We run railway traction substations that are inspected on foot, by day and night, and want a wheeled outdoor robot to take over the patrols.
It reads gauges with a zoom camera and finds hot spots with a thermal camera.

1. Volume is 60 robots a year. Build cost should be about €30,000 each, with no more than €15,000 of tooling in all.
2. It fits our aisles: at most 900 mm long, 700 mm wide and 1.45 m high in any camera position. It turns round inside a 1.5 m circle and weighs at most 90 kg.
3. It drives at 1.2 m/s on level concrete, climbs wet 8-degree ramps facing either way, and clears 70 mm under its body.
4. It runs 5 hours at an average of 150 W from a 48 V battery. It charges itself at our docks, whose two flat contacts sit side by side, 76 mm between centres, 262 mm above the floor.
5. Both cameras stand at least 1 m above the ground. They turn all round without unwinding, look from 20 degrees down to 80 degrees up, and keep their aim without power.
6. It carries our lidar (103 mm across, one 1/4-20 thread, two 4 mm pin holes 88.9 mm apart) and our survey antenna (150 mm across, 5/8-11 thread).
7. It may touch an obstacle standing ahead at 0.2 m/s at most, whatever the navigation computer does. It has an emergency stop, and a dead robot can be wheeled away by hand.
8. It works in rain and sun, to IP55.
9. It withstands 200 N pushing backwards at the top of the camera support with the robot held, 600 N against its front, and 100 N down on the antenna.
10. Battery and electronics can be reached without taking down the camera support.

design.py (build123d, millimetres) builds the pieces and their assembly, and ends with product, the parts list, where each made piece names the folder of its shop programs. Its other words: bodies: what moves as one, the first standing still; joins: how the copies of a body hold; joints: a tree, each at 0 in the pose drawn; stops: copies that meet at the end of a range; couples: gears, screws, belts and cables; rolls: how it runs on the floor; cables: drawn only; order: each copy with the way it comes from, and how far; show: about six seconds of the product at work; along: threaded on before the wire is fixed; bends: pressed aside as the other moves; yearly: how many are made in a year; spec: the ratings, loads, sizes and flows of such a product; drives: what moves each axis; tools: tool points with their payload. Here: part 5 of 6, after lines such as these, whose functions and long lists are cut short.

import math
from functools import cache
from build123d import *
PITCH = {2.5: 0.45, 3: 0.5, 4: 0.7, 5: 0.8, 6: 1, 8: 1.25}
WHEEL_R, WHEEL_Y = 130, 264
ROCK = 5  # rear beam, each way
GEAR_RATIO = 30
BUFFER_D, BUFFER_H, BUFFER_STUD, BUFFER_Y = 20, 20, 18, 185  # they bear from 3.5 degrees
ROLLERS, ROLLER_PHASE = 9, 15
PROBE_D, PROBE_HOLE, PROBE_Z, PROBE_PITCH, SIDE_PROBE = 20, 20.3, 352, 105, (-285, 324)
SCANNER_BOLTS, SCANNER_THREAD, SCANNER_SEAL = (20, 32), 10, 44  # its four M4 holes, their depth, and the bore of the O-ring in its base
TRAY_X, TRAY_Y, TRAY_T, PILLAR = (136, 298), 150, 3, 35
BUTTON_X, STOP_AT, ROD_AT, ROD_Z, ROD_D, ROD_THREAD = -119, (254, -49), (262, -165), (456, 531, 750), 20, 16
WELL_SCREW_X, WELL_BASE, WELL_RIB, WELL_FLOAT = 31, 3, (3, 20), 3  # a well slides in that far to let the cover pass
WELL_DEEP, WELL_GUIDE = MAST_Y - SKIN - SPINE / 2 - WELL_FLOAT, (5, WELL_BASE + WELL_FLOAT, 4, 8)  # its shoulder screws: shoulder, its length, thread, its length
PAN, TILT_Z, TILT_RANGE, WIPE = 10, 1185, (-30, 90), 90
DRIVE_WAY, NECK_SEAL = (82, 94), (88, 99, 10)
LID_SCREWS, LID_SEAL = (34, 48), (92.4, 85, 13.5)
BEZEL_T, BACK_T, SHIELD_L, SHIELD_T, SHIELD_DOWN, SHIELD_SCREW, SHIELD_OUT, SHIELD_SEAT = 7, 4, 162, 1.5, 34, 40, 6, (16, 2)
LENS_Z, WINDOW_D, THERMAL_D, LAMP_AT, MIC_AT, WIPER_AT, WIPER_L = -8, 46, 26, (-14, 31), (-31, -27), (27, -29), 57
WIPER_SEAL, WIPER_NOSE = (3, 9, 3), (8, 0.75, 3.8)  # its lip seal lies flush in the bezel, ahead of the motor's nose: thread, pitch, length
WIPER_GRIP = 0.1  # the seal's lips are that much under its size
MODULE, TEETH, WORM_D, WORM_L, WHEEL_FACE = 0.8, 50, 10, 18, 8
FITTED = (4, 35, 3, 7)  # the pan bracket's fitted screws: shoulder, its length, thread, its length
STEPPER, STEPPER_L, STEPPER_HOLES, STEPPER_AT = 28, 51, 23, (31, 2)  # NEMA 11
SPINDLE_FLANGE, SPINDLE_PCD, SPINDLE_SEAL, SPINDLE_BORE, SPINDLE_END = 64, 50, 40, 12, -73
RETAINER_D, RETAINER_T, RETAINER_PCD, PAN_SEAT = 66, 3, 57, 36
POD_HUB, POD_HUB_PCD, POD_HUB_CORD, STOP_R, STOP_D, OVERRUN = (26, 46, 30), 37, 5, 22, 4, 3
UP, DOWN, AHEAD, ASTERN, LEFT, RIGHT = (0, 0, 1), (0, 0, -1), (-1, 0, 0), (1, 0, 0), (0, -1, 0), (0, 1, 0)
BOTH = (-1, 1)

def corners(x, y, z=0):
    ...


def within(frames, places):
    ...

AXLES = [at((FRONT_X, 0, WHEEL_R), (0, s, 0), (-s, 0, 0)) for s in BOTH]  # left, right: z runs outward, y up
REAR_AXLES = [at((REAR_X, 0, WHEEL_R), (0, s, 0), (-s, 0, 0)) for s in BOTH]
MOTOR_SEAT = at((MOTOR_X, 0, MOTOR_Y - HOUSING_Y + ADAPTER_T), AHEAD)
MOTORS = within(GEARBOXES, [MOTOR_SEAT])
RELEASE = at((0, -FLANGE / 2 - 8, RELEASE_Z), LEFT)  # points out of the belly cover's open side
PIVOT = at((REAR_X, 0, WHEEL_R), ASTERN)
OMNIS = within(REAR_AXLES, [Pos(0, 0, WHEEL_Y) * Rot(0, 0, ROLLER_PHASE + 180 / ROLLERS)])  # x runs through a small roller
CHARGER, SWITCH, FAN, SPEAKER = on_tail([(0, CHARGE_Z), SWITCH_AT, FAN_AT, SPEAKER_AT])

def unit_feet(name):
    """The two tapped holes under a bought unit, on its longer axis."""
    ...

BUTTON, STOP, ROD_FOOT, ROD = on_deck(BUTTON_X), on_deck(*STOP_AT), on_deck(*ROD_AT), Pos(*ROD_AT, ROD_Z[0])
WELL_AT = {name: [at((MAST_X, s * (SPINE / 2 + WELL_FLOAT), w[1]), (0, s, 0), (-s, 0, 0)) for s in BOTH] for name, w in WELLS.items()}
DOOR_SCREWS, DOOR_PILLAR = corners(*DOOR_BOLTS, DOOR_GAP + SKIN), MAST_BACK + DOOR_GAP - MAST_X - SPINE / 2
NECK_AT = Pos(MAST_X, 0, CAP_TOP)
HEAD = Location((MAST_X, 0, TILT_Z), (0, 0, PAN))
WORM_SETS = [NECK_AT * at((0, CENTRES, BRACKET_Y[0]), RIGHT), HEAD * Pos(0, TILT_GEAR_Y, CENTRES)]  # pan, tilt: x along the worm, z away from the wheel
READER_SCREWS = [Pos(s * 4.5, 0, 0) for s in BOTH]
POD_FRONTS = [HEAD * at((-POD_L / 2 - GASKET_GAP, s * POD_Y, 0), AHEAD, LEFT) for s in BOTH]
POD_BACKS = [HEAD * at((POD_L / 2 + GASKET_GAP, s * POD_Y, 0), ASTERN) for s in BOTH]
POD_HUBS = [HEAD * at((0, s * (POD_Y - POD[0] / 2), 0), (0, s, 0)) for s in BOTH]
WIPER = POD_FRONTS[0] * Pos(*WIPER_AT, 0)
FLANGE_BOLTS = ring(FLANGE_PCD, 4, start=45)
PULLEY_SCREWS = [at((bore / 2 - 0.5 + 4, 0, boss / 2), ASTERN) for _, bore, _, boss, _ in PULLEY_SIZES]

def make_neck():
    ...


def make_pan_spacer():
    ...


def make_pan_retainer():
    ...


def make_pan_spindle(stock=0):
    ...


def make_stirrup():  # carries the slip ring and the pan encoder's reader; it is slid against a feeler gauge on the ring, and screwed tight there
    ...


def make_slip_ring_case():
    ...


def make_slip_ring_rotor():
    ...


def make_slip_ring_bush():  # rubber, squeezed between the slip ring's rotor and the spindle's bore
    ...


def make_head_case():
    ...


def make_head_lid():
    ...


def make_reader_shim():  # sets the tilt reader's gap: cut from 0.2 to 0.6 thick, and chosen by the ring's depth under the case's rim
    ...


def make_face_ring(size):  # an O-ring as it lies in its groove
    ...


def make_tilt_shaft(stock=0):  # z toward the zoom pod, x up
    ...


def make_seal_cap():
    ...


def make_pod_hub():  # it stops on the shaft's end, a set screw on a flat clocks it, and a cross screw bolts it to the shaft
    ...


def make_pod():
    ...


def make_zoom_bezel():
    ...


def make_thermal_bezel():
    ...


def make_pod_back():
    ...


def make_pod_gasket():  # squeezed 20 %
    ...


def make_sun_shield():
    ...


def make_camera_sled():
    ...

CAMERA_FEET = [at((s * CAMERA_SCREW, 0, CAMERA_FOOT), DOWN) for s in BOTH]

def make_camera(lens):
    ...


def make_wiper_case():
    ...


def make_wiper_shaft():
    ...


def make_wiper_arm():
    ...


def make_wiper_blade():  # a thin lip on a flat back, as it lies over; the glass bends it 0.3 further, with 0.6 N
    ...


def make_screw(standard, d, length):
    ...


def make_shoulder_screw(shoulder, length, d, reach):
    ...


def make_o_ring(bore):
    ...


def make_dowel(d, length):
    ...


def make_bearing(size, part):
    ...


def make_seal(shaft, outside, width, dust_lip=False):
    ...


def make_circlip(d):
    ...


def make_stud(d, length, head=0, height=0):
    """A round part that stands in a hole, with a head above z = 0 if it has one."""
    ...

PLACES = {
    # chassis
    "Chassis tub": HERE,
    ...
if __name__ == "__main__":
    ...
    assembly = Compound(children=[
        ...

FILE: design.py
        *[place * make_reader_shim() for place in PLACES["Reader shim"]],  # Reader shim
        *[place * make_neck() for place in PLACES["Neck"]],  # Neck
        *[place * make_pan_spindle() for place in PLACES["Pan spindle"]],  # Pan spindle
        *[place * make_pan_spacer() for place in PLACES["Pan spacer"]],  # Pan spacer
        *[place * make_pan_retainer() for place in PLACES["Pan retainer"]],  # Pan retainer
        *[place * make_stirrup() for place in PLACES["Stirrup"]],  # Stirrup
        *[place * make_bearing("6807", "inner") for place in PLACES["Pan bearing inner"]],  # Pan bearing inner
        *[place * make_bearing("6807", "outer") for place in PLACES["Pan bearing outer"]],  # Pan bearing outer
        *[place * make_seal(SPINDLE_SEAL, 47, 4) for place in PLACES["Pan seal"]],  # Pan seal
        *[place * make_circlip(35) for place in PLACES["Pan circlip"]],  # Pan circlip
        *[place * make_slip_ring_case() for place in PLACES["Slip ring case"]],  # Slip ring case
        *[place * make_slip_ring_rotor() for place in PLACES["Slip ring rotor"]],  # Slip ring rotor
        *[place * make_slip_ring_bush() for place in PLACES["Slip ring bush"]],  # Slip ring bush
        *[place * make_face_ring(NECK_SEAL) for place in PLACES["Neck ring"]],  # Neck ring
        *[place * make_screw("ISO10642", 3, 8) for place in PLACES["Retainer screw"]],  # Retainer screw
        *[place * make_screw("ISO7380", 3, 10) for place in PLACES["Stirrup screw"]],  # Stirrup screw
        *[place * make_screw("ISO10642", 3, 8) for place in PLACES["Reader screw"]],  # Reader screw
        *[place * make_shoulder_screw(*FITTED) for place in PLACES["Pan bracket screw"]],  # Pan bracket screw
        *[place * make_screw("ISO7380", 4, 12) for place in PLACES["Neck screw"]],  # Neck screw
        *[place * make_head_case() for place in PLACES["Head case"]],  # Head case
        *[place * make_head_lid() for place in PLACES["Head lid"]],  # Head lid
        *[place * make_tilt_shaft() for place in PLACES["Tilt shaft"]],  # Tilt shaft
        *[place * make_seal_cap() for place in PLACES["Seal cap"]],  # Seal cap
        *[place * make_bearing("6804", "inner") for place in PLACES["Tilt bearing inner"]],  # Tilt bearing inner
        *[place * make_bearing("6804", "outer") for place in PLACES["Tilt bearing outer"]],  # Tilt bearing outer
        *[place * make_seal(20, 28, 4) for place in PLACES["Tilt seal"]],  # Tilt seal
        *[place * make_face_ring(LID_SEAL) for place in PLACES["Lid ring"]],  # Lid ring
        *[place * make_o_ring(32) for place in PLACES["Cap ring"]],  # Cap ring
        *[place * make_o_ring(24) for place in PLACES["Spindle ring"]],  # Spindle ring
        *[place * make_o_ring(20) for place in PLACES["Hub ring"]],  # Hub ring
        *[place * make_dowel(STOP_D, 28) for place in PLACES["Stop dowel"]],  # Stop dowel
        *[place * make_dowel(STOP_D, 12) for place in PLACES["Stop pin"]],  # Stop pin
        *[place * make_stud(6, 6, 10, 4) for place in PLACES["Vent plug"]],  # Vent plug
        *[place * make_screw("ISO7380", 4, 14) for place in PLACES["Spindle screw"]],  # Spindle screw
        *[place * make_screw("ISO10642", 3, 10) for place in PLACES["Seal cap screw"]],  # Seal cap screw
        *[place * make_screw("ISO10642", 3, 12) for place in PLACES["Lid screw"]],  # Lid screw
        *[place * make_screw("ISO10642", 4, 12) for place in PLACES["Tilt bracket screw"]],  # Tilt bracket screw
        *[place * make_pod() for place in PLACES["Pod"]],  # Pod
        *[place * make_pod_hub() for place in PLACES["Pod hub"]],  # Pod hub
        *[place * make_sun_shield() for place in PLACES["Sun shield"]],  # Sun shield
        *[place * make_zoom_bezel() for place in PLACES["Zoom bezel"]],  # Zoom bezel
        *[place * make_thermal_bezel() for place in PLACES["Thermal bezel"]],  # Thermal bezel
        *[place * make_pod_back() for place in PLACES["Pod back"]],  # Pod back
        *[place * make_pod_gasket() for place in PLACES["Pod gasket"]],  # Pod gasket
        *[place * make_camera_sled() for place in PLACES["Camera sled"]],  # Camera sled
        *[place * make_camera(38) for place in PLACES["Zoom camera"]],  # Zoom camera
        *[place * make_camera(30) for place in PLACES["Thermal camera"]],  # Thermal camera
        *[place * make_stud(WINDOW_D, 3) for place in PLACES["Zoom window"]],  # Zoom window
        *[place * make_stud(THERMAL_D, 2) for place in PLACES["Thermal window"]],  # Thermal window
        *[place * make_stud(13.9, 16) for place in PLACES["Head lamp"]],  # Head lamp
        *[place * make_stud(5.9, 7) for place in PLACES["Microphone"]],  # Microphone
        *[place * make_wiper_case() for place in PLACES["Wiper case"]],  # Wiper case
        *[place * make_wiper_shaft() for place in PLACES["Wiper shaft"]],  # Wiper shaft
        *[place * make_seal(WIPER_SEAL[0] - WIPER_GRIP, *WIPER_SEAL[1:], True) for place in PLACES["Wiper seal"]],  # Wiper seal
        *[place * make_wiper_arm() for place in PLACES["Wiper arm"]],  # Wiper arm
        *[place * make_screw("ISO4026", 3, 4) for place in PLACES["Wiper screw"]],  # Wiper screw
        *[place * make_wiper_blade() for place in PLACES["Wiper blade"]],  # Wiper blade
        *[place * make_screw("ISO10642", 3, 8) for place in PLACES["Pod hub screw"]],  # Pod hub screw
        *[place * make_screw("ISO4762", 4, 8) for place in PLACES["Cross screw"]],  # Cross screw
        *[place * make_screw("ISO10642", 3, 14) for place in PLACES["Bezel screw"]],  # Bezel screw
        *[place * make_screw("ISO7380", 3, 12) for place in PLACES["Pod back screw"]],  # Pod back screw
        *[place * make_screw("ISO7380", 3, 16) for place in PLACES["Camera screw"]],  # Camera screw
        *[place * make_screw("ISO7380", 3, 8) for place in PLACES["Shield screw"]],  # Shield screw
    ])


# ---------------------------------------------------------------- the product
WHITE, BLUE, BLACK, GREY, HEAD_PAINT = "#e4e8ec paint", "#3d8cc0 paint", "#1b1e22 paint", "#9a9ea6 paint", "#d3d6da paint"
SILVER, DARK, BARE, GREEN, TREAD = "anodised aluminium", "#1c1d21 anodised", "aluminium", "#22f096 translucent plastic", "#45454c rubber"
REDUCER = "right-angle planetary reducer, 60 mm, 30:1, 40 N m, hollow keyed output 14"
MOTOR = ("servo motor 60 mm, 48 V 200 W, 0.64 N m, 3000 rpm, safety-rated 2500-line encoder, 24 V spring brake that holds 0.8 N m and slides at 0.55 to 0.65, "
         "with a latching hand release and its sealed NC monitoring switch")
STEPPER_MOTOR = "stepper motor NEMA 11, 28 x 51, D shaft 5, 0.12 N m, 24 V 0.7 A, with a keyed socket"
ROLLER_BEARING = "ball bearing 698-2RS, stainless, 8 x 19 x 6"
WIPER_MOTOR = "servo gear motor 12 mm with an M8 x 0.75 nose and a ground stainless shaft, 5 V 1 W, 0.2 N m"
SLIP = "capsule slip ring 14 mm, 12 ways of 2 A, with Ethernet, and a keyed socket on its case"
PROBE = "ultrasonic ranging probe M20 x 1.5, 12 V 0.2 W, RS-485"
STOP_BUTTON = "emergency stop button 22 mm, 35 mm head, twist release, 2 NC"
MAIN_SWITCH = "rotary battery switch 48 V 50 A for a 22 mm hole"
LIDAR_UNIT = "multi-line lidar, 103 x 108, 12 V 9 W"
SCANNER_UNIT = ("safety laser scanner for outdoor use, IEC 61496-3 type 3, PL d, 80 x 80 x 95, IP65, 24 V 6 W, protective field up to 3 m, 120 ms, "
                "two OSSD outputs, keyed M12 socket in its base")
DISH_ANTENNA = "survey satellite antenna 150 mm, 5/8-11, TNC"
ROD_ANTENNA = "glass-fibre antenna 5.8 GHz, 300 mm, on an N bulkhead"


def made(folder, material, finish, **more):
    return {"folder": folder, "material": material, "finish": finish, **more}


def bought(what, material=None, finish=None, grams=None, **more):
    known = {"material": material, "finish": finish, "grams": grams}
    return {"bought": what, **{key: value for key, value in known.items() if value}, **more}


def xyz(vector):
    return [round(v, 4) for v in vector]


point = lambda place, *offset: xyz((place * Pos(*offset or (0, 0, 0))).position)
way = lambda place, *local: xyz((place * Pos(*local or UP)).position - place.position)


def thread(male, d, pitch, start, end):
    return {"male": male, "d": d, "pitch": pitch, "from": [0, 0, start], "to": [0, 0, end]}


def holes(places, d, depth):
    return [{"male": False, "d": d, "pitch": PITCH[d], "from": point(p), "to": point(p, 0, 0, -depth)} for p in places]


def standoff_threads(d, length, stud, depth):
    return [thread(False, d, PITCH[d], 0, -depth), thread(True, d, PITCH[d], -length, -length - stud)]


def sealing_screw(head, d, length, finish="stainless steel"):
    shank = thread(True, d, PITCH[d], -0.62 * d * (head == "countersunk"), -length)
    return bought(f"sealing screw M{d} x {length}, {head}, with an O-ring under its head", "stainless steel", finish, round(0.0055 * d * d * (length + d), 1), threads=[shank])


def shoulder_screw(shoulder, length, d, reach):
    return bought(f"shoulder screw {shoulder} x {length}, M{d}", "stainless steel", "stainless steel", round(0.006 * shoulder**2 * (length + 18), 1), threads=[thread(True, d, PITCH[d], -length, -length - reach)])


PIECES = {
    "Chassis tub": made("chassis_tub", "aluminium 5052-H32", WHITE),
    "Mast bridge": made("mast_bridge", "aluminium 5052-H32", WHITE),
    "Cross bar": made("cross_bar", "aluminium 6061-T6", SILVER),
    "Belly cover": made("belly_cover", "aluminium 5052-H32", BLACK),
    "Lift pad": made("lift_pad", "acetal (POM)", "white plastic"),
    "Floor nut": bought("CLINCH M5"),
    "Tub nut": bought("CLINCH M4"),
    "Belly screw": bought("ISO7380 M5x10", finish="stainless steel"),
    "Pad screw": bought("ISO7380 M4x22", finish="stainless steel"),
    "Grommet": bought("slit three-way grommet 25, for leads of 3, 6 and 7, 4 mm panel", "rubber", "black rubber", 4),
    "Drain": bought("duckbill drain valve for a 10 mm hole, EPDM", "rubber", "black rubber", 0.8),
    "Cable clip": bought("self-adhesive cable clamp 40 x 20, for five leads side by side", "pa6", "grey plastic", 3),
    "Nose filler": made("nose_filler", "foam", "black foam"),
    "Tail filler": made("tail_filler", "foam", "black foam"),
    "Bearing housing": made("bearing_housing", "aluminium 6061-T6", SILVER),
    "Drive spacer": made("drive_spacer", "aluminium 6061-T6", BARE),
    "Reducer adapter": made("reducer_adapter", "aluminium 6061-T6", SILVER),
    "Drive shaft": made("drive_shaft", "stainless steel 420", "stainless steel"),
    "Wheel hub": made("wheel_hub", "steel C45", "#26272b passivated"),
    "Hub washer": made("hub_washer", "stainless steel 303", "stainless steel"),
    "Rim": made("rim", "aluminium 6061-T6", "#6f6d73 paint"),
    "Tyre": bought("cushion tyre 260 x 72 for a 200 mm rim, road tread", "rubber", "#34383b rubber", 1250),
    "Wheel bearing inner": bought("ball bearing 6204-2RS, 20 x 47 x 14", "bearing steel", "ground steel", 38),
    "Wheel bearing outer": bought("ball bearing 6204-2RS, 20 x 47 x 14", "bearing steel", "ground steel", 68),
    "Wheel seal": bought("radial lip seal 25 x 40 x 7 with a dust lip, DIN 3760 AS, NBR", "rubber", "black rubber", 11),
    "Shaft circlip": bought("shaft circlip DIN 471 20 x 1.2, groove 19 x 1.3", "spring steel", "blackened steel", 1.3, flexible=True),
    "Reducer key": bought("parallel key DIN6885 A 5 x 5 x 20, steel C45", "steel C45", "steel", 3.7),
    "Hub key": bought("parallel key DIN6885 A 6 x 6 x 25, steel C45", "steel C45", "steel", 6.7),
    "Reducer case": bought(REDUCER, "aluminium", "#3a4a5c paint", 1350, threads=holes(within([MOTOR_SEAT * Rot(180, 0, 0)], FLANGE_BOLTS), 5, 12)),
    "Reducer output": bought(REDUCER, "steel", "ground steel", 300),
    "Reducer input": bought(REDUCER, "steel", "ground steel", 110),
    "Motor case": bought(MOTOR, "aluminium", "black paint", 1100),
    "Motor rotor": bought(MOTOR, "steel", "ground steel", 400),
    "Brake lever": bought(MOTOR, "steel", "red paint", 45),
    "Release switch": bought(MOTOR, "plastic", "grey plastic", 6),
    "Housing screw": bought("ISO4762 M6x25", finish="stainless steel"),
    "Reducer screw": bought("ISO4762 M5x25", finish="stainless steel"),
    "Motor screw": bought("ISO4762 M5x16", finish="stainless steel"),
    "Hub screw": bought("ISO7380 M8x20", finish="stainless steel"),
    "Wheel screw": bought("ISO4762 M6x20", finish="blackened steel"),
    "Rear beam": made("rear_beam", "aluminium 6061-T6", DARK),
    "Pivot block": made("pivot_block", "aluminium 6061-T6", DARK),
    "Pivot pin": made("pivot_pin", "stainless steel 303", "stainless steel"),
    "Stub axle": made("stub_axle", "stainless steel 420", "stainless steel"),
    "Pivot bush": bought("flanged bush 16 x 18 x 12, plastic plain bearing", "acetal (POM)", "grey plastic", 1.2),
    "Pivot circlip": bought("shaft circlip DIN 471 16 x 1, groove 15.2 x 1.1", "spring steel", "blackened steel", 0.7, flexible=True),
    "Buffer": bought("rubber buffer 20 x 20 with one M6 stud", "rubber", "black rubber", 14, threads=[thread(True, 6, 1, 0, -BUFFER_STUD)]),
    "Stub pin": bought("slotted spring pin ISO 8752 5 x 40, stainless", "stainless steel", "stainless steel", 3.8),
    "Omni hub": made("omni_hub", "aluminium 6061-T6", DARK),
    "Omni spacer": made("omni_spacer", "aluminium 6061-T6", BARE),
    "Fork arm": made("fork_arm", "aluminium 6061-T6", DARK),
    "Omni cap": made("omni_cap", "PA12", "#232328 plastic"),
    "Omni gasket": made("omni_gasket", "rubber EPDM", "black rubber"),
    "Large core": made("large_core", "aluminium 6061-T6", DARK),
    "Large tread": made("large_tread", "rubber EPDM", TREAD),
    "Small core": made("small_core", "aluminium 6061-T6", DARK),
    "Small tread": made("small_tread", "rubber EPDM", TREAD),
    "Large pin": made("large_pin", "stainless steel 303", "stainless steel"),
    "Small pin": made("small_pin", "stainless steel 303", "stainless steel"),
    "Pin screw": bought("ISO4762 M3x10", finish="stainless steel"),
    "Roller bearing inner": bought(ROLLER_BEARING, "stainless bearing steel", "ground steel", 2.4),
    "Roller bearing outer": bought(ROLLER_BEARING, "stainless bearing steel", "ground steel", 4.8),
    "Omni bearing inner": bought("ball bearing 6004-2RS, 20 x 42 x 12", "bearing steel", "ground steel", 24),
    "Omni bearing outer": bought("ball bearing 6004-2RS, 20 x 42 x 12", "bearing steel", "ground steel", 45),
    "Omni seal": bought("radial lip seal 26 x 42 x 7 with a dust lip, DIN 3760 AS, NBR", "rubber", "black rubber", 12),
    "Fork screw": bought("ISO4762 M5x25", finish="stainless steel"),
    "Omni cap screw": bought("ISO7380 M3x10", finish="blackened steel"),
    "Battery": bought("LiFePO4 battery pack 48 V 20 Ah with two recessed handles, a 30 A fuse, protection, cell balancing, thermistor, CAN, and a 10 A charge port that passes current inward only", "steel case", "#27405e paint", 10500),
    "Battery saddle": made("battery_saddle", "aluminium 5052-H32", BARE),
    "Battery cushion": made("battery_cushion", "foam", "black foam"),
    "Power tray": made("power_tray", "aluminium 5052-H32", BARE),
    "Computer": bought("fanless industrial computer 24 V 35 W with Ethernet, CAN, RS-485 and audio", "aluminium", "#4a4d52 paint", 950, threads=holes(unit_feet("Computer"), 4, 8)),
    "Network switch": bought("Ethernet switch, 5 ports with passive supply, 12 V 3 W", "aluminium", "#2b2e33 paint", 180, threads=holes(unit_feet("Network switch"), 4, 8)),
    "Radio": bought("wireless bridge 5.8 GHz, 12 V 8 W", "aluminium", "#c9ccd0 paint", 160, threads=holes(unit_feet("Radio"), 4, 8)),
    "Satellite receiver": bought("RTK satellite receiver 12 V 2 W", "aluminium", "#b0332a paint", 110, threads=holes(unit_feet("Satellite receiver"), 4, 8)),
    "Converter": bought("isolated DC converter 48 V to 24 V 150 W", "aluminium", "aluminium", 330, threads=holes(unit_feet("Converter"), 4, 8)),
    "Safety relay": bought("configurable safety relay 24 V 3 W: five two-channel inputs, monitored reset, contactor feedback, four two-channel safe outputs, two instant and two delayed 6 A contacts, status outputs", "plastic", "#e3b920 plastic", 320, threads=holes(unit_feet("Safety relay"), 4, 8)),
    "Edge relay": bought("evaluator for an 8k2 safety edge, 24 V 1.5 W, two force-guided contacts", "plastic", "#e3b920 plastic", 160, threads=holes(unit_feet("Edge relay"), 4, 8)),
    "Contactor": bought("DC contactor 48 V 50 A with a mirror contact and a 47 ohm precharge stage, coil 24 V 3 W", "plastic", "black plastic", 230, threads=holes(unit_feet("Contactor"), 4, 8)),
    "Fuse block": bought("fuse block 58 V with one 20 A and two 5 A blade fuses", "plastic", "#8a2a22 plastic", 70, threads=holes(unit_feet("Fuse block"), 4, 8)),
    "Servo driver": bought("servo driver 48 V 8 A, 20 A peak, CAN, with brake output, brake chopper and resistor, a torque limit and a safe speed limit for each direction, and two-channel inputs for safe stop 1, safe torque off, safe direction and safely limited speed with a monitored ramp", "aluminium", "#1f2226 paint", 380, threads=holes(unit_feet("Servo driver"), 4, 8)),
    "Inertial unit": bought("inertial measurement unit 12 V 0.5 W, RS-485", "aluminium", "#d9741f paint", 60),
    "Safety scanner": bought(SCANNER_UNIT, "aluminium", "black paint", 500, threads=holes(corners(*SCANNER_BOLTS), 4, SCANNER_THREAD)),
    "Floor ring": bought("ORING 44x1.5"),
    "Floor screw": sealing_screw("button head", 4, 12),
    "Power board": made("power_board", "FR4", "green plastic"),
    "Tray standoff": bought("STANDOFF M3x10"),
    "Unit screw": bought("ISO7380 M4x8", finish="stainless steel"),
    "Tray pillar": bought("hexagon standoff M5 x 35, male and female", "steel", "zinc steel", 14, threads=standoff_threads(5, PILLAR, 8, 10)),
    "Driver screw": bought("ISO7380 M4x10", finish="stainless steel"),
    "Tray screw": bought("ISO7380 M5x10", finish="stainless steel"),
    "Board screw": bought("ISO7380 M3x6", finish="stainless steel"),
    "Nose skirt": made("nose_skirt", "aluminium 5052-H32", WHITE),
    "Tail skirt": made("tail_skirt", "aluminium 5052-H32", WHITE),
    "Probe panel": made("probe_panel", "PA12", WHITE),
    "Skirt nut": bought("CLINCH M4"),
    "Skirt screw": bought("ISO7380 M4x10", finish="stainless steel"),
    "Panel insert": bought("INSERT M4x6"),
    "Panel screw": bought("ISO7380 M4x8", finish="stainless steel"),
    "Corner screw": bought("ISO7380 M4x8", finish="stainless steel"),
    "Corner nut": bought("CLINCH M4"),
    "Nose probe": bought(PROBE, "plastic", "black plastic", 14, threads=[thread(True, PROBE_D, 1.5, 0, -20)]),
    "Side probe": bought(PROBE, "plastic", "#8d9297 plastic", 14, threads=[thread(True, PROBE_D, 1.5, 0, -20)]),
    "Probe nut": bought("lock nut M20 x 1.5", "pa6", "grey plastic", 2, threads=[thread(False, PROBE_D, 1.5, 0, 4)]),
    "Bumper grommet": bought("rubber grommet 10 x 5 for a 6 mm panel", "rubber", "black rubber", 1),
    "Nose seal": bought("self-adhesive EPDM foam strip 10 x 7, cut to 490", "foam", "black foam", 3),
    "Tail seal": bought("self-adhesive EPDM foam strip 25 x 10, cut to 480", "foam", "black foam", 14),
    "Bumper carrier": made("bumper_carrier", "aluminium 5052-H32", BLACK),
    "Bumper block": made("bumper_block", "aluminium 6061-T6", DARK),
    "Contact edge": bought("safety contact edge 40 x 40, EPDM, bent to the carrier, 8k2 end resistor, switching within 10 mm, 20 mm of overtravel", "rubber", "#22292c rubber", 520),
    "Bumper screw": bought("ISO4762 M6x35", finish="stainless steel"),
    "Bumper washer": bought("ISO7089 M6"),
    "Charging block": made("charging_block", "PA12", "black plastic"),
    "Charging plate": made("charging_plate", "copper", "nickel"),
    "Charging screw": bought("ISO10642 M5x35", finish="stainless steel"),
    "Charging sleeve": bought("brass spacer 10 x 5.3 x 20, nickel plated", "brass", "nickel", 9.6),
    "Charging washer": bought("brass washer ISO 7093 5.3 x 15 x 1.2, nickel plated", "brass", "nickel", 1.6),
    "Charging nut": bought("ISO4032 M5"),
    "Charging lug": bought("ring terminal M5, tinned copper", "copper", "tin", 0.5),
    "Lug washer": bought("conical washer DIN 6796 5.3 x 11 x 1.2, stainless, pressed flat", "stainless steel", "stainless steel", 0.7),
    "Main switch": bought(MAIN_SWITCH, "plastic", "black plastic", 54, threads=[thread(True, 22, 1.5, 0, -14)]),
    "Switch knob": bought(MAIN_SWITCH, "plastic", "red plastic", 6),
    "Reset button": bought("sealed push button 22 mm, blue, 24 V 1 A", "plastic", "#2858c0 plastic", 25, threads=[thread(True, 22, 1.5, 0, -14)]),
    "Panel nut": bought("panel nut M22 x 1.5", "brass", "nickel", 6, threads=[thread(False, 22, 1.5, 0, 4)]),
    "Panel gasket": bought("flat sealing ring 22 x 26 x 1, EPDM", "rubber", "black rubber", 0.2),
    "Fan": bought("axial fan 60 x 60 x 25, 12 V 4.5 W, 65 m3/h, 135 Pa, IP55", "plastic", "black plastic", 80),
    "Fan filter": bought("self-adhesive open-cell filter foam strip 25 x 10, 20 ppi, cut to 325", "foam", "black foam", 2.5),
    "Fan screw": bought("ISO7380 M4x35", finish="stainless steel"),
    "Fan nut": bought("ISO10511 M4"),
    "Speaker": bought("waterproof speaker 50 mm, 8 ohm 1 W", "steel", "black paint", 35),
    "Hood side": made("hood_side", "aluminium 5052-H32", WHITE),
    "Hood nose": made("hood_nose", "aluminium 5052-H32", WHITE),
    "Hood tail": made("hood_tail", "aluminium 5052-H32", WHITE),
    "Hood top": made("hood_top", "aluminium 5052-H32", WHITE),
    "Rear hood top": made("rear_hood_top", "aluminium 5052-H32", WHITE),
    "Vent duct": made("vent_duct", "PA12", "black plastic"),
    "Vent filter": made("vent_filter", "foam", "black foam"),
    "Nose band": made("nose_band", "acrylic", GREEN),
    "Nose lamp": bought("self-adhesive LED strip 12 V 4 W, green, potted", "plastic", "#30f090 plastic", 22),
    "Hood nut": bought("CLINCH M4"),
    "Hood screw": bought("ISO7380 M4x10", finish="blackened steel"),
    "Hood washer": bought("self-adhesive nylon washer 4.5 x 20 x 0.8", "plastic", "white plastic", 0.3),
    "Rim seal": bought("self-adhesive EPDM foam strip 6 x 5, cut to 622", "foam", "black foam", 2.5),
    "Deck screw": sealing_screw("button head", 4, 12, finish="blackened steel"),
    "Deck spacer": bought("aluminium spacer 8 x 4.3 x 4", "aluminium", "aluminium", 0.4),
    "Deck gasket": bought("self-adhesive hollow D seal 15 x 6, EPDM sponge, 0.08 N/mm at 2 mm, cut to 2100", "foam", "#245f86 foam", 45),
    "Deck": made("deck", "aluminium 5052-H32", BLUE),
    "Deck rib": made("deck_rib", "aluminium 5052-H32", BLUE),
    "Cross rib": made("cross_rib", "aluminium 5052-H32", BLUE),
    "Deck prop": made("deck_prop", "aluminium 5052-H32", BARE),
    "Prop washer": bought("NYLON M5"),
    "Prop screw": bought("ISO7380 M5x16", finish="stainless steel"),
    "Prop nut": bought("ISO7040 M5"),
    "Mast trim": bought("push-in wedge gasket strip, T section 7.5 x 10, EPDM, cut to 680", "rubber", "#1d3c55 rubber", 42),
    "Power button": bought("push button 22 mm under a sealed cap, 24 V 1 A", "plastic", "#cfd4d9 plastic", 35, threads=[thread(True, 22, 1.5, 0, -14)]),
    "Stop body": bought(STOP_BUTTON, "pa6", "grey plastic", 40, threads=[thread(True, 22, 1.5, 0, -14)]),
    "Stop head": bought(STOP_BUTTON, "pa6", "#b01c3a plastic", 12),
    "Antenna boss": made("antenna_boss", "PA12", BLUE),
    "Rod base": bought(ROD_ANTENNA, "brass", "#9a9ca2 paint", 95, threads=[thread(True, 16, 1, 0, -ROD_THREAD)]),
    "Rod tube": bought(ROD_ANTENNA, "glass fibre", "#4b5063 plastic", 70),
    "Rod nut": bought("panel nut M16 x 1", "brass", "nickel", 3, threads=[thread(False, 16, 1, 0, 3)]),
    "Lidar pedestal": made("lidar_pedestal", "aluminium 6061-T6", GREY),
    "Cable plug": made("cable_plug", "rubber EPDM", "black rubber"),
    "Antenna post": made("antenna_post", "aluminium 6061-T6", GREY),
    "Antenna arm": made("antenna_arm", "aluminium 5052-H32", GREY),
    "Lidar base": bought(LIDAR_UNIT, "aluminium", "#8b95a3 paint", 330, threads=[thread(False, 6.35, 1.27, 0, 8)]),
    "Lidar window": bought(LIDAR_UNIT, "plastic", "#0c0e14 plastic", 420),
    "Lidar top": bought(LIDAR_UNIT, "aluminium", "#8b95a3 paint", 140),
    "Lidar dowel": bought("ISO2338 4x12"),
    "Diamond pin": bought("diamond locating pin 4 x 12, m6 shank, head 3.9 x 5", "stainless steel", "stainless steel", 1),
    "Lidar screw": bought("hexagon screw 1/4-20 x 5/8", "stainless steel", "stainless steel", 7, threads=[thread(True, 6.35, 1.27, 0, -15.9)]),
    "Dish base": bought(DISH_ANTENNA, "aluminium", "#b9bdb8 paint", 210, threads=[thread(False, 15.9, 2.309, 0, 18)]),
    "Dish rim": bought(DISH_ANTENNA, "plastic", "#23305a plastic", 90),
    "Dish dome": bought(DISH_ANTENNA, "plastic", "white plastic", 80),
    "Dish screw": bought("hexagon screw 5/8-11 x 7/8", "stainless steel", "stainless steel", 67, threads=[thread(True, 15.9, 2.309, 0, -22.2)]),
    "Pedestal screw": sealing_screw("button head", 5, 12),
    "Post screw": bought("ISO7380 M4x22", finish="stainless steel"),
    "Arm screw": bought("ISO7380 M4x16", finish="stainless steel"),
    "Spine": made("spine", "aluminium 6061-T6", BARE),
    "Spine foot": made("spine_foot", "aluminium 5052-H32", BARE),
    "Spine head": made("spine_head", "aluminium 5052-H32", BARE),
    "Spine screw": bought("ISO4762 M8x30", finish="stainless steel"),
    "Spine nut": bought("ISO7040 M8"),
    "Spine washer": bought("ISO7089 M8"),
    "Spine grommet": bought("rubber grommet 24 x 19 for a 4 mm panel", "rubber", "black rubber", 2),
    "Mast door": made("mast_door", "aluminium 5052-H32", WHITE),
    "Door gasket": made("door_gasket", "foam", "black foam"),
    "Door screw": sealing_screw("button head", 4, 8),
    "Door pillar": bought("hexagon standoff M4 x 32, male and female", "steel", "zinc steel", 10, threads=standoff_threads(4, DOOR_PILLAR, 6, 8)),
    "Upper well seal": bought("self-adhesive EPDM foam tape 3 x 2, cut to 240", "foam", "black foam", 0.3),
    "Lower well seal": bought("self-adhesive EPDM foam tape 3 x 2, cut to 315", "foam", "black foam", 0.3),
    "Band seal": bought("self-adhesive EPDM foam tape 6 x 2, cut to 640", "foam", "black foam", 1.2),
    "Upper lamp well": made("upper_lamp_well", "PA12", WHITE),
    "Lower lamp well": made("lower_lamp_well", "PA12", WHITE),
    "Well insert": bought("INSERT M6x8"),
    "Well screw": shoulder_screw(*WELL_GUIDE),
    "Status lamp": bought("LED lamp 34 mm, green, 12 V 0.5 W", "plastic", "#14d060 plastic", 12),
    "Red strobe": bought("LED warning bar, red, 12 V 3 W", "plastic", "#f0203c plastic", 40),
    "Blue strobe": bought("LED warning bar, blue, 12 V 3 W", "plastic", "#2858f0 plastic", 40),
    "Mast cover": made("mast_cover", "aluminium 5052-H32", WHITE),
    "Cover screw": bought("ISO7380 M6x10", finish="stainless steel"),
    "Mast band": made("mast_band", "acrylic", GREEN),
    "Mast lamp": bought("self-adhesive LED strip 12 V 5 W, green", "plastic", "#30f090 plastic", 14),
    "Cap sleeve": bought("aluminium spacer 8 x 5.3 x 20", "aluminium", "aluminium", 1.5),
    "Mast cap": made("mast_cap", "aluminium 6061-T6", GREY),
    "Cap screw": sealing_screw("button head", 5, 45, finish="blackened steel"),
    "Axis board": made("axis_board", "FR4", "green plastic"),
    "Board standoff": bought("hexagon standoff M3 x 6, male and female", "brass", "nickel", 1.4, threads=standoff_threads(3, 6, 4, 5)),
    "Worm bracket": made("worm_bracket", "aluminium 6061-T6", SILVER),
    "Worm": made("worm", "alloy steel 42CrMo4", "steel"),
    "Worm wheel": made("worm_wheel", "phosphor bronze", "bronze"),
    "Worm keeper": made("worm_keeper", "stainless steel 304", "stainless steel"),
    "Worm bearing inner": bought("BEARING 686"),
    "Worm bearing outer": bought("BEARING 686"),
    "Fixed bearing inner": bought("BEARING 696"),
    "Fixed bearing outer": bought("BEARING 696"),
    "Worm circlip": bought("shaft circlip DIN 471 6 x 0.7, groove 5.7 x 0.8", "spring steel", "blackened steel", 0.1, flexible=True),
    "Worm washer": bought("wave spring washer 12.6 x 10 x 0.25, 30 N at 0.8 high, free 1.2", "spring steel", "steel", 0.1, flexible=True),
    "Worm plunger": bought("ball plunger M4 x 9, heavy spring, 12 to 18 N over 0.8", "steel", "blackened steel", 0.7, threads=[thread(True, 4, 0.7, 0.4, 9.4)]),
    "Stepper case": bought(STEPPER_MOTOR, "laminated steel", "black paint", 185, threads=holes(corners(STEPPER_HOLES / 2, STEPPER_HOLES / 2), 2.5, 4)),
    "Stepper shaft": bought(STEPPER_MOTOR, "steel", "ground steel", 6),
    "Worm pulley": bought("timing pulley GT2, 40 teeth, bore 6", "aluminium", "aluminium", 13, threads=holes(PULLEY_SCREWS[:1], 3, 3.5)),
    "Motor pulley": bought("timing pulley GT2, 16 teeth, bore 5", "aluminium", "aluminium", 4, threads=holes(PULLEY_SCREWS[1:], 3, 3.5)),
    "Belt": bought("timing belt GT2, 6 wide, 120 long", "rubber", "black rubber", 1),
    "Pulley screw": bought("ISO4026 M3x4", finish="stainless steel"),
    "Stepper screw": bought("ISO7380 M2.5x10", finish="stainless steel"),
    "Keeper screw": bought("ISO7380 M2.5x6", finish="stainless steel"),
    "Gear screw": bought("ISO4026 M4x5", finish="stainless steel"),
    "Encoder ring": bought("magnetic encoder ring 32, bore 22, two tracks", "steel", "blackened steel", 18),
    "Encoder reader": bought("absolute encoder read head 16 bit, for a gap of 0.1 to 0.35, 5 V 0.2 W, with a keyed socket", "plastic", "black plastic", 6, threads=holes(READER_SCREWS, 3, 7)),
    "Reader shim": made("reader_shim", "stainless steel 304", "stainless steel"),
    "Neck": made("neck", "aluminium 6061-T6", HEAD_PAINT),
    "Pan spindle": made("pan_spindle", "stainless steel 303", "stainless steel"),
    "Pan spacer": made("pan_spacer", "aluminium 6061-T6", BARE),
    "Pan retainer": made("pan_retainer", "aluminium 6061-T6", BARE),
    "Stirrup": made("stirrup", "stainless steel 304", "stainless steel"),
    "Pan bearing inner": bought("ball bearing 6807-2RS, 35 x 47 x 7", "bearing steel", "ground steel", 10),
    "Pan bearing outer": bought("ball bearing 6807-2RS, 35 x 47 x 7", "bearing steel", "ground steel", 17),
    "Pan seal": bought("rotary shaft seal 40 x 47 x 4, nbr", "rubber", "black rubber", 4),
    "Pan circlip": bought("shaft circlip DIN 471 35 x 1.5, groove 33 x 1.6", "spring steel", "blackened steel", 4, flexible=True),
    "Slip ring case": bought(SLIP, "plastic", "black plastic", 12),
    "Slip ring rotor": bought(SLIP, "plastic", "brass", 3),
    "Slip ring bush": made("slip_ring_bush", "rubber EPDM", "black rubber"),
    "Neck ring": bought("O-ring 112 x 1.5, EPDM", "rubber", "black rubber", 0.8),
    "Retainer screw": bought("ISO10642 M3x8", finish="stainless steel"),
    "Stirrup screw": bought("ISO7380 M3x10", finish="stainless steel"),
    "Reader screw": bought("ISO10642 M3x8", finish="stainless steel"),
    "Pan bracket screw": shoulder_screw(*FITTED),
    "Neck screw": bought("ISO7380 M4x12", finish="blackened steel"),
    "Head case": made("head_case", "aluminium 6061-T6", HEAD_PAINT),
    "Head lid": made("head_lid", "aluminium 6061-T6", HEAD_PAINT),
    "Tilt shaft": made("tilt_shaft", "stainless steel 303", "stainless steel"),
    "Seal cap": made("seal_cap", "aluminium 6061-T6", SILVER),
    "Tilt bearing inner": bought("BEARING 6804"),
    "Tilt bearing outer": bought("BEARING 6804"),
    "Tilt seal": bought("rotary shaft seal 20 x 28 x 4, nbr", "rubber", "black rubber", 2.5),
    "Lid ring": bought("O-ring 104 x 1.5, EPDM", "rubber", "black rubber", 0.7),
    "Cap ring": bought("ORING 32x1.5"),
    "Spindle ring": bought("ORING 24x1.5"),
    "Hub ring": bought("ORING 20x1.5"),
    "Stop dowel": bought("hardened dowel pin ISO 8734 4 x 28", "bearing steel", "ground steel", 2.8),
    "Stop pin": bought("hardened dowel pin ISO 8734 4 x 12", "bearing steel", "ground steel", 1.2),
    "Vent plug": bought("membrane vent plug M6, IP67", "plastic", "black plastic", 1, threads=[thread(True, 6, 1, 0, -6)]),
    "Spindle screw": sealing_screw("button head", 4, 14),
    "Seal cap screw": bought("ISO10642 M3x10", finish="stainless steel"),
    "Lid screw": sealing_screw("countersunk", 3, 12),
    "Tilt bracket screw": sealing_screw("countersunk", 4, 12),
    "Pod": made("pod", "aluminium 6063-T6", HEAD_PAINT),
    "Pod hub": made("pod_hub", "aluminium 6061-T6", SILVER),
    "Sun shield": made("sun_shield", "aluminium 5052-H32", HEAD_PAINT),
    "Zoom bezel": made("zoom_bezel", "aluminium 6061-T6", DARK),
    "Thermal bezel": made("thermal_bezel", "aluminium 6061-T6", DARK),
    "Pod back": made("pod_back", "aluminium 5052-H32", HEAD_PAINT),
    "Pod gasket": made("pod_gasket", "rubber EPDM", "black rubber"),
    "Camera sled": made("camera_sled", "PA12", "black plastic"),
    "Zoom camera": bought("network camera block 1080p, 30x zoom, 12 V 5 W, with audio input, lamp and wiper outputs", "aluminium", "#16181d paint", 270, threads=holes(CAMERA_FEET, 3, 8)),
    "Thermal camera": bought("network thermal camera 640 x 512, 19 mm f/1.2 lens, 12 V 3 W", "aluminium", "#30343a paint", 230, threads=holes(CAMERA_FEET, 3, 8)),
    "Zoom window": bought("coated glass window 46 x 3", "glass", "#14171c glass", 12),
    "Thermal window": bought("germanium window 26 x 2", "germanium", "#4a4644 glass", 6),
    "Head lamp": bought("LED spot module 14 mm, white, 12 V 3 W", "aluminium", "chrome", 6),
    "Microphone": bought("sealed electret microphone 6 mm, 3 V", "aluminium", "aluminium", 0.5),
    "Wiper case": bought(WIPER_MOTOR, "steel", "steel", 16, threads=[thread(True, *WIPER_NOSE[:2], 0, WIPER_NOSE[2])]),
    "Wiper shaft": bought(WIPER_MOTOR, "stainless steel", "stainless steel", 1.2),
    "Wiper seal": bought("rotary shaft seal 3 x 9 x 3 with a dust lip, FKM, packed with silicone grease", "rubber", "black rubber", 0.3),
    "Wiper arm": made("wiper_arm", "aluminium 6061-T6", SILVER),
    "Wiper screw": bought("ISO4026 M3x4", finish="stainless steel"),
    "Wiper blade": bought("wiper rubber 4 x 3.3 with a 0.6 flip-over lip, EPDM, cut to 45", "rubber", "black rubber", 0.3),
    "Pod hub screw": bought("ISO10642 M3x8", finish="stainless steel"),
    "Cross screw": bought("ISO4762 M4x8", finish="stainless steel"),
    "Bezel screw": bought("ISO10642 M3x14", finish="blackened steel"),
    "Pod back screw": bought("ISO7380 M3x12", finish="stainless steel"),
    "Camera screw": sealing_screw("button head", 3, 16),
    "Shield screw": bought("ISO7380 M3x8", finish="stainless steel"),
}

SIDES, HEAD_AXES = ("left", "right"), ("pan", "tilt")
every = lambda *names: [f"{name}-{k + 1}" for name in names for k in range(len(PLACES[name]))]
some = lambda name, *numbers: [f"{name}-{k}" for k in numbers]
run = lambda name, first, last: some(name, *range(first, last + 1))
one = lambda k, *names: [f"{name}-{k + 1}" for name in names]
half = lambda k, *names: [c for name in names for c in every(name)[k * len(PLACES[name]) // 2:(k + 1) * len(PLACES[name]) // 2]]
place_of = lambda copy: PLACES[copy.rsplit("-", 1)[0]][int(copy.rsplit("-", 1)[1]) - 1]
ROLLER_NAMES = [(size, k) for size in ("Large", "Small") for k in range(2 * ROLLERS)]
roller = lambda size, k: f"{size.lower()} roller {k + 1}"
pair = lambda n, name: some(name, 2 * n + 1, 2 * n + 2)
roller_rings = lambda size, k, ring: pair(ROLLER_NAMES.index((size, k)), f"Roller bearing {ring}")

BODIES = {
    "chassis": ["Chassis tub-1"],
    **{f"{side} wheel": half(k, "Drive shaft", "Wheel hub", "Hub washer", "Rim", "Tyre", "Wheel bearing inner", "Reducer key", "Hub key", "Reducer output", "Hub screw", "Wheel screw")
       + one(k, "Shaft circlip") for k, side in enumerate(SIDES)},
    **{f"{side} rotor": one(k, "Motor rotor", "Reducer input") for k, side in enumerate(SIDES)},
    "rear beam": every("Rear beam", "Pivot bush", "Stub axle", "Stub pin", "Omni bearing inner", "Omni spacer") + half(1, "Shaft circlip"),
    **{f"{side} omni": half(k, "Omni hub", "Fork arm", "Omni cap", "Omni gasket", "Large pin", "Small pin", "Pin screw", "Omni bearing outer", "Omni seal", "Fork screw", "Omni cap screw")
       + [copy for size, n in ROLLER_NAMES if n // ROLLERS == k for copy in roller_rings(size, n, "inner")] for k, side in enumerate(SIDES)},
    **{roller(size, k): one(k, f"{size} core", f"{size} tread") + roller_rings(size, k, "outer") for size, k in ROLLER_NAMES},
    "head": every("Head case", "Head lid", "Pan spindle", "Pan bearing inner", "Pan circlip", "Slip ring rotor", "Slip ring bush", "Seal cap", "Tilt bearing outer", "Tilt seal", "Lid ring",
                  "Cap ring", "Spindle ring", "Stop dowel", "Vent plug", "Spindle screw", "Seal cap screw", "Lid screw", "Tilt bracket screw", "Reader shim")
    + one(0, "Worm wheel", "Gear screw", "Encoder ring") + some("Keeper screw", 3, 4) + run("Board screw", 9, 12)
    + half(1, "Worm bracket", "Worm keeper", "Worm bearing outer", "Fixed bearing outer", "Worm washer", "Worm plunger", "Stepper case", "Stepper screw", "Belt", "Encoder reader", "Axis board", "Board standoff"),
    **{f"{axis} worm": half(k, "Worm", "Worm bearing inner", "Fixed bearing inner", "Worm circlip", "Worm pulley") + one(2 * k, "Pulley screw") for k, axis in enumerate(HEAD_AXES)},
    **{f"{axis} motor": one(k, "Stepper shaft", "Motor pulley") + one(2 * k + 1, "Pulley screw") for k, axis in enumerate(HEAD_AXES)},
    "pods": every("Tilt shaft", "Tilt bearing inner", "Stop pin", "Pod", "Pod hub", "Hub ring", "Sun shield", "Zoom bezel", "Thermal bezel", "Pod back", "Pod gasket", "Camera sled", "Zoom camera",
                  "Thermal camera", "Zoom window", "Thermal window", "Head lamp", "Microphone", "Wiper case", "Wiper seal", "Pod hub screw", "Cross screw", "Bezel screw", "Pod back screw", "Camera screw", "Shield screw")
    + one(1, "Worm wheel", "Encoder ring") + run("Gear screw", 2, 4),
    "wiper": every("Wiper shaft", "Wiper arm", "Wiper screw", "Wiper blade"),
    "stop button": every("Stop head"),
    "switch knob": every("Switch knob"),
    **{f"{side} brake lever": one(k, "Brake lever") for k, side in enumerate(SIDES)},
}


def join(kind, firsts, seconds):
    """Each of the first copies joined to its share of the second ones."""
    return [[copy, seconds[k * len(seconds) // len(firsts)], kind] for k, copy in enumerate(firsts)]


# "glue" is rubber cement under the tyres, silicone round windows, lamps, band, boss, ducts and charging plates, anaerobic compound
# under encoder rings and pod hubs and on the large rollers' pins, or a part's own adhesive back.
JOINS = [
    *join("weld", every("Mast bridge"), every("Chassis tub")),
    *join("weld", every("Hood nose", "Hood tail"), every("Hood top", "Rear hood top")),
    *join("weld", every("Rear hood top"), every("Hood top")),
    *[[side, other, "weld"] for side in every("Hood side") for other in every("Hood nose", "Hood tail", "Hood top", "Rear hood top")],
    *join("weld", every("Spine foot", "Spine head"), every("Spine")),
    *join("weld", every("Deck rib", "Cross rib"), every("Deck")),
    *join("press", every("Floor nut", "Tub nut", "Grommet", "Bumper grommet", "Drain"), every("Chassis tub")),
    *join("press", every("Spine grommet"), every("Spine")),
    *join("press", every("Skirt nut"), every("Nose skirt", "Tail skirt")),
    *join("press", every("Corner nut"), every("Nose skirt")),
    *join("press", every("Hood nut"), every("Hood top", "Rear hood top")),
    *join("press", every("Tray standoff"), every("Power tray")),
    *join("press", run("Panel insert", 1, 4), every("Probe panel")),
    *join("press", run("Panel insert", 5, 8), every("Charging block", "Antenna boss")),
    *join("press", run("Well insert", 1, 4), every("Upper lamp well")),
    *join("press", run("Well insert", 5, 12), every("Lower lamp well")),
    *join("press", every("Wheel bearing inner"), every("Drive shaft")),
    *join("press", every("Wheel seal"), every("Bearing housing")),
    *join("glue", every("Tyre"), every("Rim")),
    *join("press", every("Stub axle", "Stub pin", "Pivot bush"), every("Rear beam")),
    *join("press", every("Omni bearing outer"), every("Omni hub")),
    *join("press", every("Omni seal"), every("Omni hub")),
    *join("glue", every("Fork arm"), every("Large pin")),
    *join("press", every("Roller bearing outer"), every("Large core", "Small core")),
    *join("overmould", every("Large tread", "Small tread"), every("Large core", "Small core")),
    *join("glue", every("Battery cushion"), every("Battery saddle")),
    *join("glue", every("Contact edge"), every("Bumper carrier")),
    *join("glue", every("Nose seal"), every("Nose skirt")),
    *join("glue", every("Speaker", "Tail seal", "Fan filter"), every("Tail skirt")),
    *join("glue", every("Vent duct"), every("Hood side")),
    *join("glue", every("Rim seal"), every("Hood side")),
    *join("glue", every("Vent filter"), every("Vent duct")),
    *join("glue", every("Charging plate"), every("Charging block")),
    *join("glue", every("Nose band", "Nose lamp"), every("Hood nose")),
    *join("press", every("Mast trim"), every("Deck")),
    *join("glue", every("Mast lamp", "Band seal"), every("Mast band")),
    *join("glue", every("Mast band"), every("Mast cap")),
    *join("glue", every("Upper well seal"), every("Upper lamp well")),
    *join("glue", every("Lower well seal"), every("Lower lamp well")),
    *join("glue", every("Door gasket"), every("Mast door")),
    *join("glue", every("Deck gasket"), every("Hood top")),
    *join("glue", every("Antenna boss"), every("Deck")),
    *join("glue", every("Cable clip", "Hood washer", "Nose filler", "Tail filler"), every("Chassis tub")),
    *join("glue", every("Pod hub"), every("Pod")),
    *join("glue", every("Status lamp"), every("Upper lamp well")),
    *join("glue", every("Red strobe", "Blue strobe"), every("Lower lamp well")),
    *join("press", every("Cable plug"), every("Lidar pedestal", "Deck")),
    *join("press", every("Lidar dowel", "Diamond pin"), every("Lidar pedestal")),
    *join("press", every("Worm bearing inner"), every("Worm")),
    *join("press", every("Fixed bearing inner"), every("Worm")),
    *join("glue", every("Encoder ring"), every("Pan spindle", "Tilt shaft")),
    *join("press", every("Pan bearing inner", "Slip ring bush"), every("Pan spindle")),
    *join("press", every("Slip ring rotor"), every("Slip ring bush")),
    *join("press", every("Pan seal"), every("Neck")),
    *join("press", every("Tilt bearing inner"), every("Tilt shaft")),
    *join("press", every("Tilt seal"), every("Seal cap")),
    *join("press", every("Stop dowel"), every("Head case")),
    *join("press", every("Stop pin"), ["Worm wheel-2"]),
    *join("glue", every("Zoom window", "Head lamp", "Microphone"), every("Zoom bezel")),
    *join("glue", every("Thermal window"), every("Thermal bezel")),
    *join("glue", every("Wiper blade"), every("Wiper arm")),
    *join("press", every("Wiper seal"), every("Zoom bezel")),
    *join("glue", every("Nose skirt", "Tail skirt", "Cross bar"), every("Chassis tub")),
    *join("glue", every("Probe panel", "Charging block", "Lidar pedestal"), every("Nose skirt", "Tail skirt", "Deck")),
]


def hinge(name, on, moves, place, axis=UP, **more):
    return {"name": name, "type": "hinge", "on": on, "moves": moves, "at": point(place), "axis": way(place, *axis), **more}


forward = lambda k: (0, 0, -BOTH[k])  # a wheel's positive turn drives the robot ahead
JOINTS = [
    *[hinge(f"{side} wheel", "chassis", f"{side} wheel", AXLES[k] * Pos(0, 0, WHEEL_Y), forward(k)) for k, side in enumerate(SIDES)],
    *[hinge(f"{side} rotor", "chassis", f"{side} rotor", MOTORS[k]) for k, side in enumerate(SIDES)],
    hinge("rock", "chassis", "rear beam", PIVOT, range=[-ROCK, ROCK], holds_by="load"),  # the ground sets it
    *[hinge(f"{side} omni", "rear beam", f"{side} omni", OMNIS[k], forward(k)) for k, side in enumerate(SIDES)],
    *[hinge(roller(size, k), f"{SIDES[k // ROLLERS]} omni", roller(size, k), PLACES[f"{size} tread"][k]) for size, k in ROLLER_NAMES],
    hinge("pan", "chassis", "head", NECK_AT * Pos(0, 0, PAN_SEAT / 2)),
    hinge("tilt", "head", "pods", HEAD, RIGHT, range=list(TILT_RANGE)),
    *[hinge(f"{axis} worm", on, f"{axis} worm", PLACES["Worm"][k]) for k, (axis, on) in enumerate(zip(HEAD_AXES, ("chassis", "head")))],
    *[hinge(f"{axis} motor", on, f"{axis} motor", PLACES["Stepper shaft"][k]) for k, (axis, on) in enumerate(zip(HEAD_AXES, ("chassis", "head")))],
    hinge("wipe", "pods", "wiper", WIPER * Pos(0, 0, BEZEL_T), range=[0, WIPE]),
    {"name": "stop", "type": "slide", "on": "chassis", "moves": "stop button", "at": point(STOP), "axis": way(STOP, *DOWN), "range": [0, 4], "holds_by": ["Stop head-1", "Stop body-1"]},
    hinge("isolate", "chassis", "switch knob", SWITCH, range=[0, 90], holds_by=["Switch knob-1", "Main switch-1"]),
    *[hinge(f"{side} release", "chassis", f"{side} brake lever", MOTORS[k] * RELEASE, range=[0, 90], holds_by=one(k, "Brake lever", "Motor case")) for k, side in enumerate(SIDES)],
]

COUPLES = [
    *[{"follows": f"{side} rotor", "drive": f"{side} wheel", "ratio": GEAR_RATIO * BOTH[k], "between": one(k, "Reducer input", "Reducer output"), "unit": True} for k, side in enumerate(SIDES)],
    *[{"follows": f"{axis} worm", "drive": axis, "ratio": TEETH * hand, "between": one(k, "Worm", "Worm wheel")} for k, (axis, hand) in enumerate(zip(HEAD_AXES, (1, -1)))],
    *[{"follows": f"{axis} motor", "drive": f"{axis} worm", "between": one(k, "Motor pulley", "Worm pulley"), "belt": f"Belt-{k + 1}"} for k, axis in enumerate(HEAD_AXES)],
]

# Wheels: 0.64 N m x 30 x 0.9 = 17 N m; 3000 rpm / 30 on a 260 wheel is 1.36 m/s. The two push with 260 N, and 15 degrees ask 200 N.
#   The tyres' grip sets the grade: 15 degrees tail first; nose first, 14 dry and 10 wet.
#   The robot's 77 kg lie 362 mm up and 191 mm behind the front axle: braking lifts the tail at 400 N on the level, and at 385 N nose down 15 degrees.
#   Parked: the brakes hold 2 x 0.8 x 30 / 0.13 = 369 N. The grade pulls 195 N (factor 1.9), with a 20 m/s wind 265 N (1.4); across it, one wheel holds 185 N against 121 N (1.5).
#   Without power: they retard with 2 x (0.55 to 0.65) x 30 / 0.9 / 0.13 = 282 to 333 N. On grades over 5 degrees the speed is 0.5 m/s, and the robot runs on 0.11 m at most.
#   A stop is a ramp of 1.5 m/s2 on the drivers, and the brakes close after it: 0.38 m from 1 m/s. Nose down 15 degrees it asks 310 N and leaves 60 N on the rear wheels.
#   The drivers limit the torque astern to 21 N m a wheel, 323 N, so that no overshoot lifts the tail.
#   The robot passes 0.15 m/s only while the safety scanner's field is clear, and so meets what stands ahead at that speed. Once the contact edge has switched, it runs on
#   7.5 mm in 50 ms and 7.5 mm on the ramp: 15 of the edge's 20 mm of overtravel.
# Pan and tilt: 0.07 N m running x 2.5 x 50 x 0.35 = 3 N m up to 30 degrees a second, and 1.8 N m at 60; seals and a 20 m/s wind ask 0.7 N m.
#   The worm's lead angle of 4.6 degrees locks it. Two hardened dowels stop the tilt 3 degrees past each end.
#   The plunger presses the worm home on both flanks with 30 N, which takes up wear and holds 1.2 N m without play; the wave washer takes
#   up its bearings. The wheel is hobbed thick, so that a new worm stands 0.1 mm out, at the far end of its float. The pair is lapped in on slave bearings until the
#   worm has sunk 0.15 mm, then washed and packed with PAO gear grease; 0.1 mm of float is left for wear. Each flank then bears on a line 2.5 mm long:
#   305 MPa on one tooth at 0.7 N m with the plunger's load, and 350 MPa on the two that share 3 N m.
#   The pan wheel stops on the spindle's shoulder; the tilt wheel is set under its worm with an 8 mm gauge from the case's wall.
#   The worm's thrust, 150 N rated and 250 N at peak, goes into its fixed bearing by the neck one way and by a circlip the other.
#   A pod's cross screw and set screw clamp its hub on the shaft with 4.5 kN, which holds 6.7 N m by friction alone.
# Wiper: the lip's 0.6 N asks 0.025 N m on dry glass, and its seal 0.005 N m.
# Cooling: each louvre is 2000 mm2 at its narrowest and has 4100 mm2 of filter; the fan blows through its whole bore, and out through 6500 mm2 of filter. At 30 m3/h
#   the inlets lose 26 Pa, the outlet 27 Pa, and the fan gives 55 Pa or more. With the skin that is 15 W/K: 9 K over ambient for 80 W and the sun, 4 K on charge in the cabin.
DRIVES = [
    *[{"joint": f"{side} wheel", "by": one(k, "Motor case", "Motor rotor"), "rated": 17, "peak": 40, "speed": 600, "brake": True} for k, side in enumerate(SIDES)],
    *[{"joint": axis, "by": one(k, "Stepper case", "Stepper shaft"), "rated": 3, "peak": 5, "speed": speed} for k, (axis, speed) in enumerate(zip(HEAD_AXES, (60, 30)))],
    {"joint": "wipe", "by": every("Wiper case", "Wiper shaft"), "rated": 0.1, "peak": 0.2, "speed": 120},
]


# ---------------------------------------------------------------- order of assembly
# Every screw without a lock nut goes in with medium threadlocker.
# Service: with the trim drawn out and its four screws undone, the deck slides 290 mm up the mast and stands on its two props;
# battery, saddle and tray lift out under it. The deck's five leads hang in loops that are that long.
# The pan board lies behind the mast's door, the tilt drive comes out with the head's lid, and the wheel drives lie over the belly cover.
# The harness is laid before the mast's cover. Its four leads to the head draw 200 mm out of the cap, and are plugged in before the head is
# lowered; the tilt motor and its encoder are plugged in with the lid 80 mm up.
# A dead robot is wheeled away with both brake levers turned; they lie under the tub, behind the tyres, and it can't be reset until both are shut again.
def put(copies, side=None, travel=60, **more):
    return {"put": copies, **({"from": list(side), "travel": travel} if side else {}), **more}


def group(name, *steps):
    return {"group": name, "steps": list(steps)}


def fit(copies, travel=50, side=UP):
    """Steps that bring each copy in along its own axis."""
    ways = {copy: tuple(way(place_of(copy), *side)) for copy in copies}
    return [put([copy for copy in copies if ways[copy] == w], w, travel) for w in dict.fromkeys(ways.values())]


def slid_in(copies, *moves):
    return {"put": copies, "path": [list(move) for move in moves]}


rings = lambda name, k: one(k, f"{name} inner", f"{name} outer")


def front_drive(k):
    side, out, inward = SIDES[k], way(AXLES[k]), way(AXLES[k], *DOWN)
    return [
        group(f"{side} shaft", put(one(k, "Drive shaft")), put(rings("Wheel bearing", 2 * k + 1), inward, 110), put(one(k, "Drive spacer"), inward, 100),
              put(rings("Wheel bearing", 2 * k), inward, 70), put(one(k, "Shaft circlip"), inward, 50)),
        group(f"{side} drive", put(one(k, "Bearing housing")), put(one(k, "Wheel seal"), out, 20), put([f"@{side} shaft"], inward, 140), put(one(k, "Reducer adapter"), inward),
              *fit(one(k, "Reducer key"), 12), put(one(k, "Reducer case", "Reducer output", "Reducer input"), inward), *fit(half(k, "Reducer screw"), 30),
              put(one(k, "Motor case", "Motor rotor", "Brake lever", "Release switch"), ASTERN), *fit(half(k, "Motor screw"), 20)),
        put([f"@{side} drive"], DOWN, 120), *fit(run("Housing screw", 4 * k + 1, 4 * k + 4)),
    ]


def roller_set(size, n):
    """A core with its tread moulded on, a bearing pressed into each end, and the pin between them."""
    first, pin = 2 * ROLLER_NAMES.index((size, n)), place_of(f"{size} pin-{n + 1}")
    return [put(one(n, f"{size} core")), put(one(n, f"{size} tread"), way(pin), 50), put(rings("Roller bearing", first), way(pin, *DOWN), 25), put(one(n, f"{size} pin"), way(pin), 50),
            put(rings("Roller bearing", first + 1), way(pin), 25)]


def omni_wheel(k):
    """Each large roller goes on the hub in its own fork; the small ones drop in from outside. Any one roller can be changed by itself or with its two neighbours."""
    side, out, inward, numbers = SIDES[k], way(REAR_AXLES[k]), way(REAR_AXLES[k], *DOWN), range(k * ROLLERS, (k + 1) * ROLLERS)
    return [
        *[group(f"fork {n + 1}", *roller_set("Large", n), *[put([arm], way(PLACES["Large pin"][n], 0, 0, s), 25) for s, arm in zip(BOTH, pair(n, "Fork arm"))]) for n in numbers],
        *[group(roller("Small", n), *roller_set("Small", n)) for n in numbers],
        group(f"{side} omni", put(one(k, "Omni hub")), put(rings("Omni bearing", 2 * k), inward, 40), put(one(k, "Omni seal"), inward, 20), put(one(k, "Omni spacer"), out), put(rings("Omni bearing", 2 * k + 1), out, 40),
              *[put([f"@fork {n + 1}"], out, 80) for n in numbers], *fit(half(k, "Fork screw")),
              *[put([f"@{roller('Small', n)}"], way(PLACES["Small pin"][n], *ASTERN), 50) for n in numbers], *fit(half(k, "Pin screw"), 30)),
        put([f"@{side} omni"], out, 80), *fit(one(k + 2, "Shaft circlip"), 20), put(one(k, "Omni gasket"), out, 20), put(one(k, "Omni cap"), out), *fit(half(k, "Omni cap screw"), 20),
    ]


def worm_set(k):
    axis, ahead, back = HEAD_AXES[k], way(WORM_SETS[k], *ASTERN), way(WORM_SETS[k], *AHEAD)
    return [
        group(f"{axis} worm", put(one(k, "Worm")), put(rings("Worm bearing", k), back, 15), put(rings("Fixed bearing", k), ahead, 30), put(one(k, "Worm circlip"), ahead, 25)),
        group(f"{axis} drive", put(one(k, "Worm bracket")), put(one(k, "Worm washer"), ahead), put([f"@{axis} worm"], ahead), put(one(k, "Worm keeper"), ahead, 30),
              *fit(pair(k, "Keeper screw") + one(k, "Worm plunger"), 20)),
    ]


def stepper(k):
    """The belt can't stretch over a flange, so it is laid round both pulleys, and the three slide onto the shafts together."""
    axis, ahead, back = HEAD_AXES[k], way(WORM_SETS[k], *ASTERN), way(WORM_SETS[k], *AHEAD)
    return [
        group(f"{axis} belt", put(one(k, "Worm pulley", "Motor pulley")), put(one(k, "Belt"), in_place="wound")),
        put(one(k, "Stepper case", "Stepper shaft"), back, 30), *fit(half(k, "Stepper screw"), 20), put([f"@{axis} belt"], ahead, 25), *fit(half(k, "Pulley screw"), 6),
    ]


def pod(k):
    side, front, back, out = ("zoom", "thermal")[k], way(POD_FRONTS[k]), way(POD_BACKS[k]), way(POD_HUBS[k])
    name = side.capitalize()
    return [
        group(f"{side} hub", put(one(k, "Pod hub")), *fit(one(k, "Hub ring"), 12, DOWN)),
        group(f"{side} pod", put(one(k, "Pod")), slid_in([f"@{side} hub"], way(POD_HUBS[k], 0, 0, 10), way(POD_BACKS[k], 0, 0, 100)), *fit(half(k, "Pod hub screw"), 20)),
        put([f"@{side} pod"], out, 30), *fit(one(k + 2, "Gear screw"), 70), *fit(one(k, "Cross screw"), 70),
        put(one(k, "Camera sled"), back, 110), put(every(f"{name} camera"), back, 130), *fit(half(k, "Camera screw"), 20),
        put(one(k + 2, "Pod gasket"), front, 20), put([f"@{side} bezel"], front, 40), *fit(half(k, "Bezel screw"), 20),
        put(one(k, "Pod gasket"), back, 20), put(one(k, "Pod back"), back, 20), *fit(half(k, "Pod back screw"), 20),
        put(one(k, "Sun shield"), UP), *fit(half(k, "Shield screw"), 20),
    ]


def front_wheel(k):
    out = way(AXLES[k])
    return [
        *fit(one(k, "Hub key"), 15), put(one(k, "Wheel hub"), out), put(one(k, "Hub washer"), out), *fit(one(k, "Hub screw")),
        group(f"{SIDES[k]} wheel", put(one(k, "Rim")), put(one(k, "Tyre"), way(AXLES[k], *DOWN), 80)), put([f"@{SIDES[k]} wheel"], out, 80), *fit(half(k, "Wheel screw")),
    ]


def lamp_wells(k):
    out = way(WELL_AT["Upper"][k])
    return [
        group(f"upper well {k + 1}", put(one(k, "Upper lamp well")), *fit(run("Well insert", 2 * k + 1, 2 * k + 2), 20), *fit(one(k, "Status lamp", "Upper well seal"))),
        group(f"lower well {k + 1}", put(one(k, "Lower lamp well")), *fit(run("Well insert", 4 * k + 5, 4 * k + 8), 20), *fit(every(("Red strobe", "Blue strobe")[k]) + one(k, "Lower well seal"))),
        put([f"@upper well {k + 1}", f"@lower well {k + 1}"], out),
    ]


ON_WELLS = every("Upper lamp well", "Lower lamp well", "Well insert", "Upper well seal", "Lower well seal", "Status lamp", "Red strobe", "Blue strobe")
WELLS_PUSHED_IN = {copy: way(place_of(copy), 0, 0, -WELL_FLOAT) for copy in ON_WELLS}
UNDER_MAST = ((0, 0, 40), (-45, 0, 0), (0, 0, 330))
ORDER = [
    put(every("Chassis tub")), *fit(every("Floor nut", "Tub nut"), 12), put(every("Mast bridge"), UP), *fit(every("Grommet", "Drain", "Cable clip"), 20),
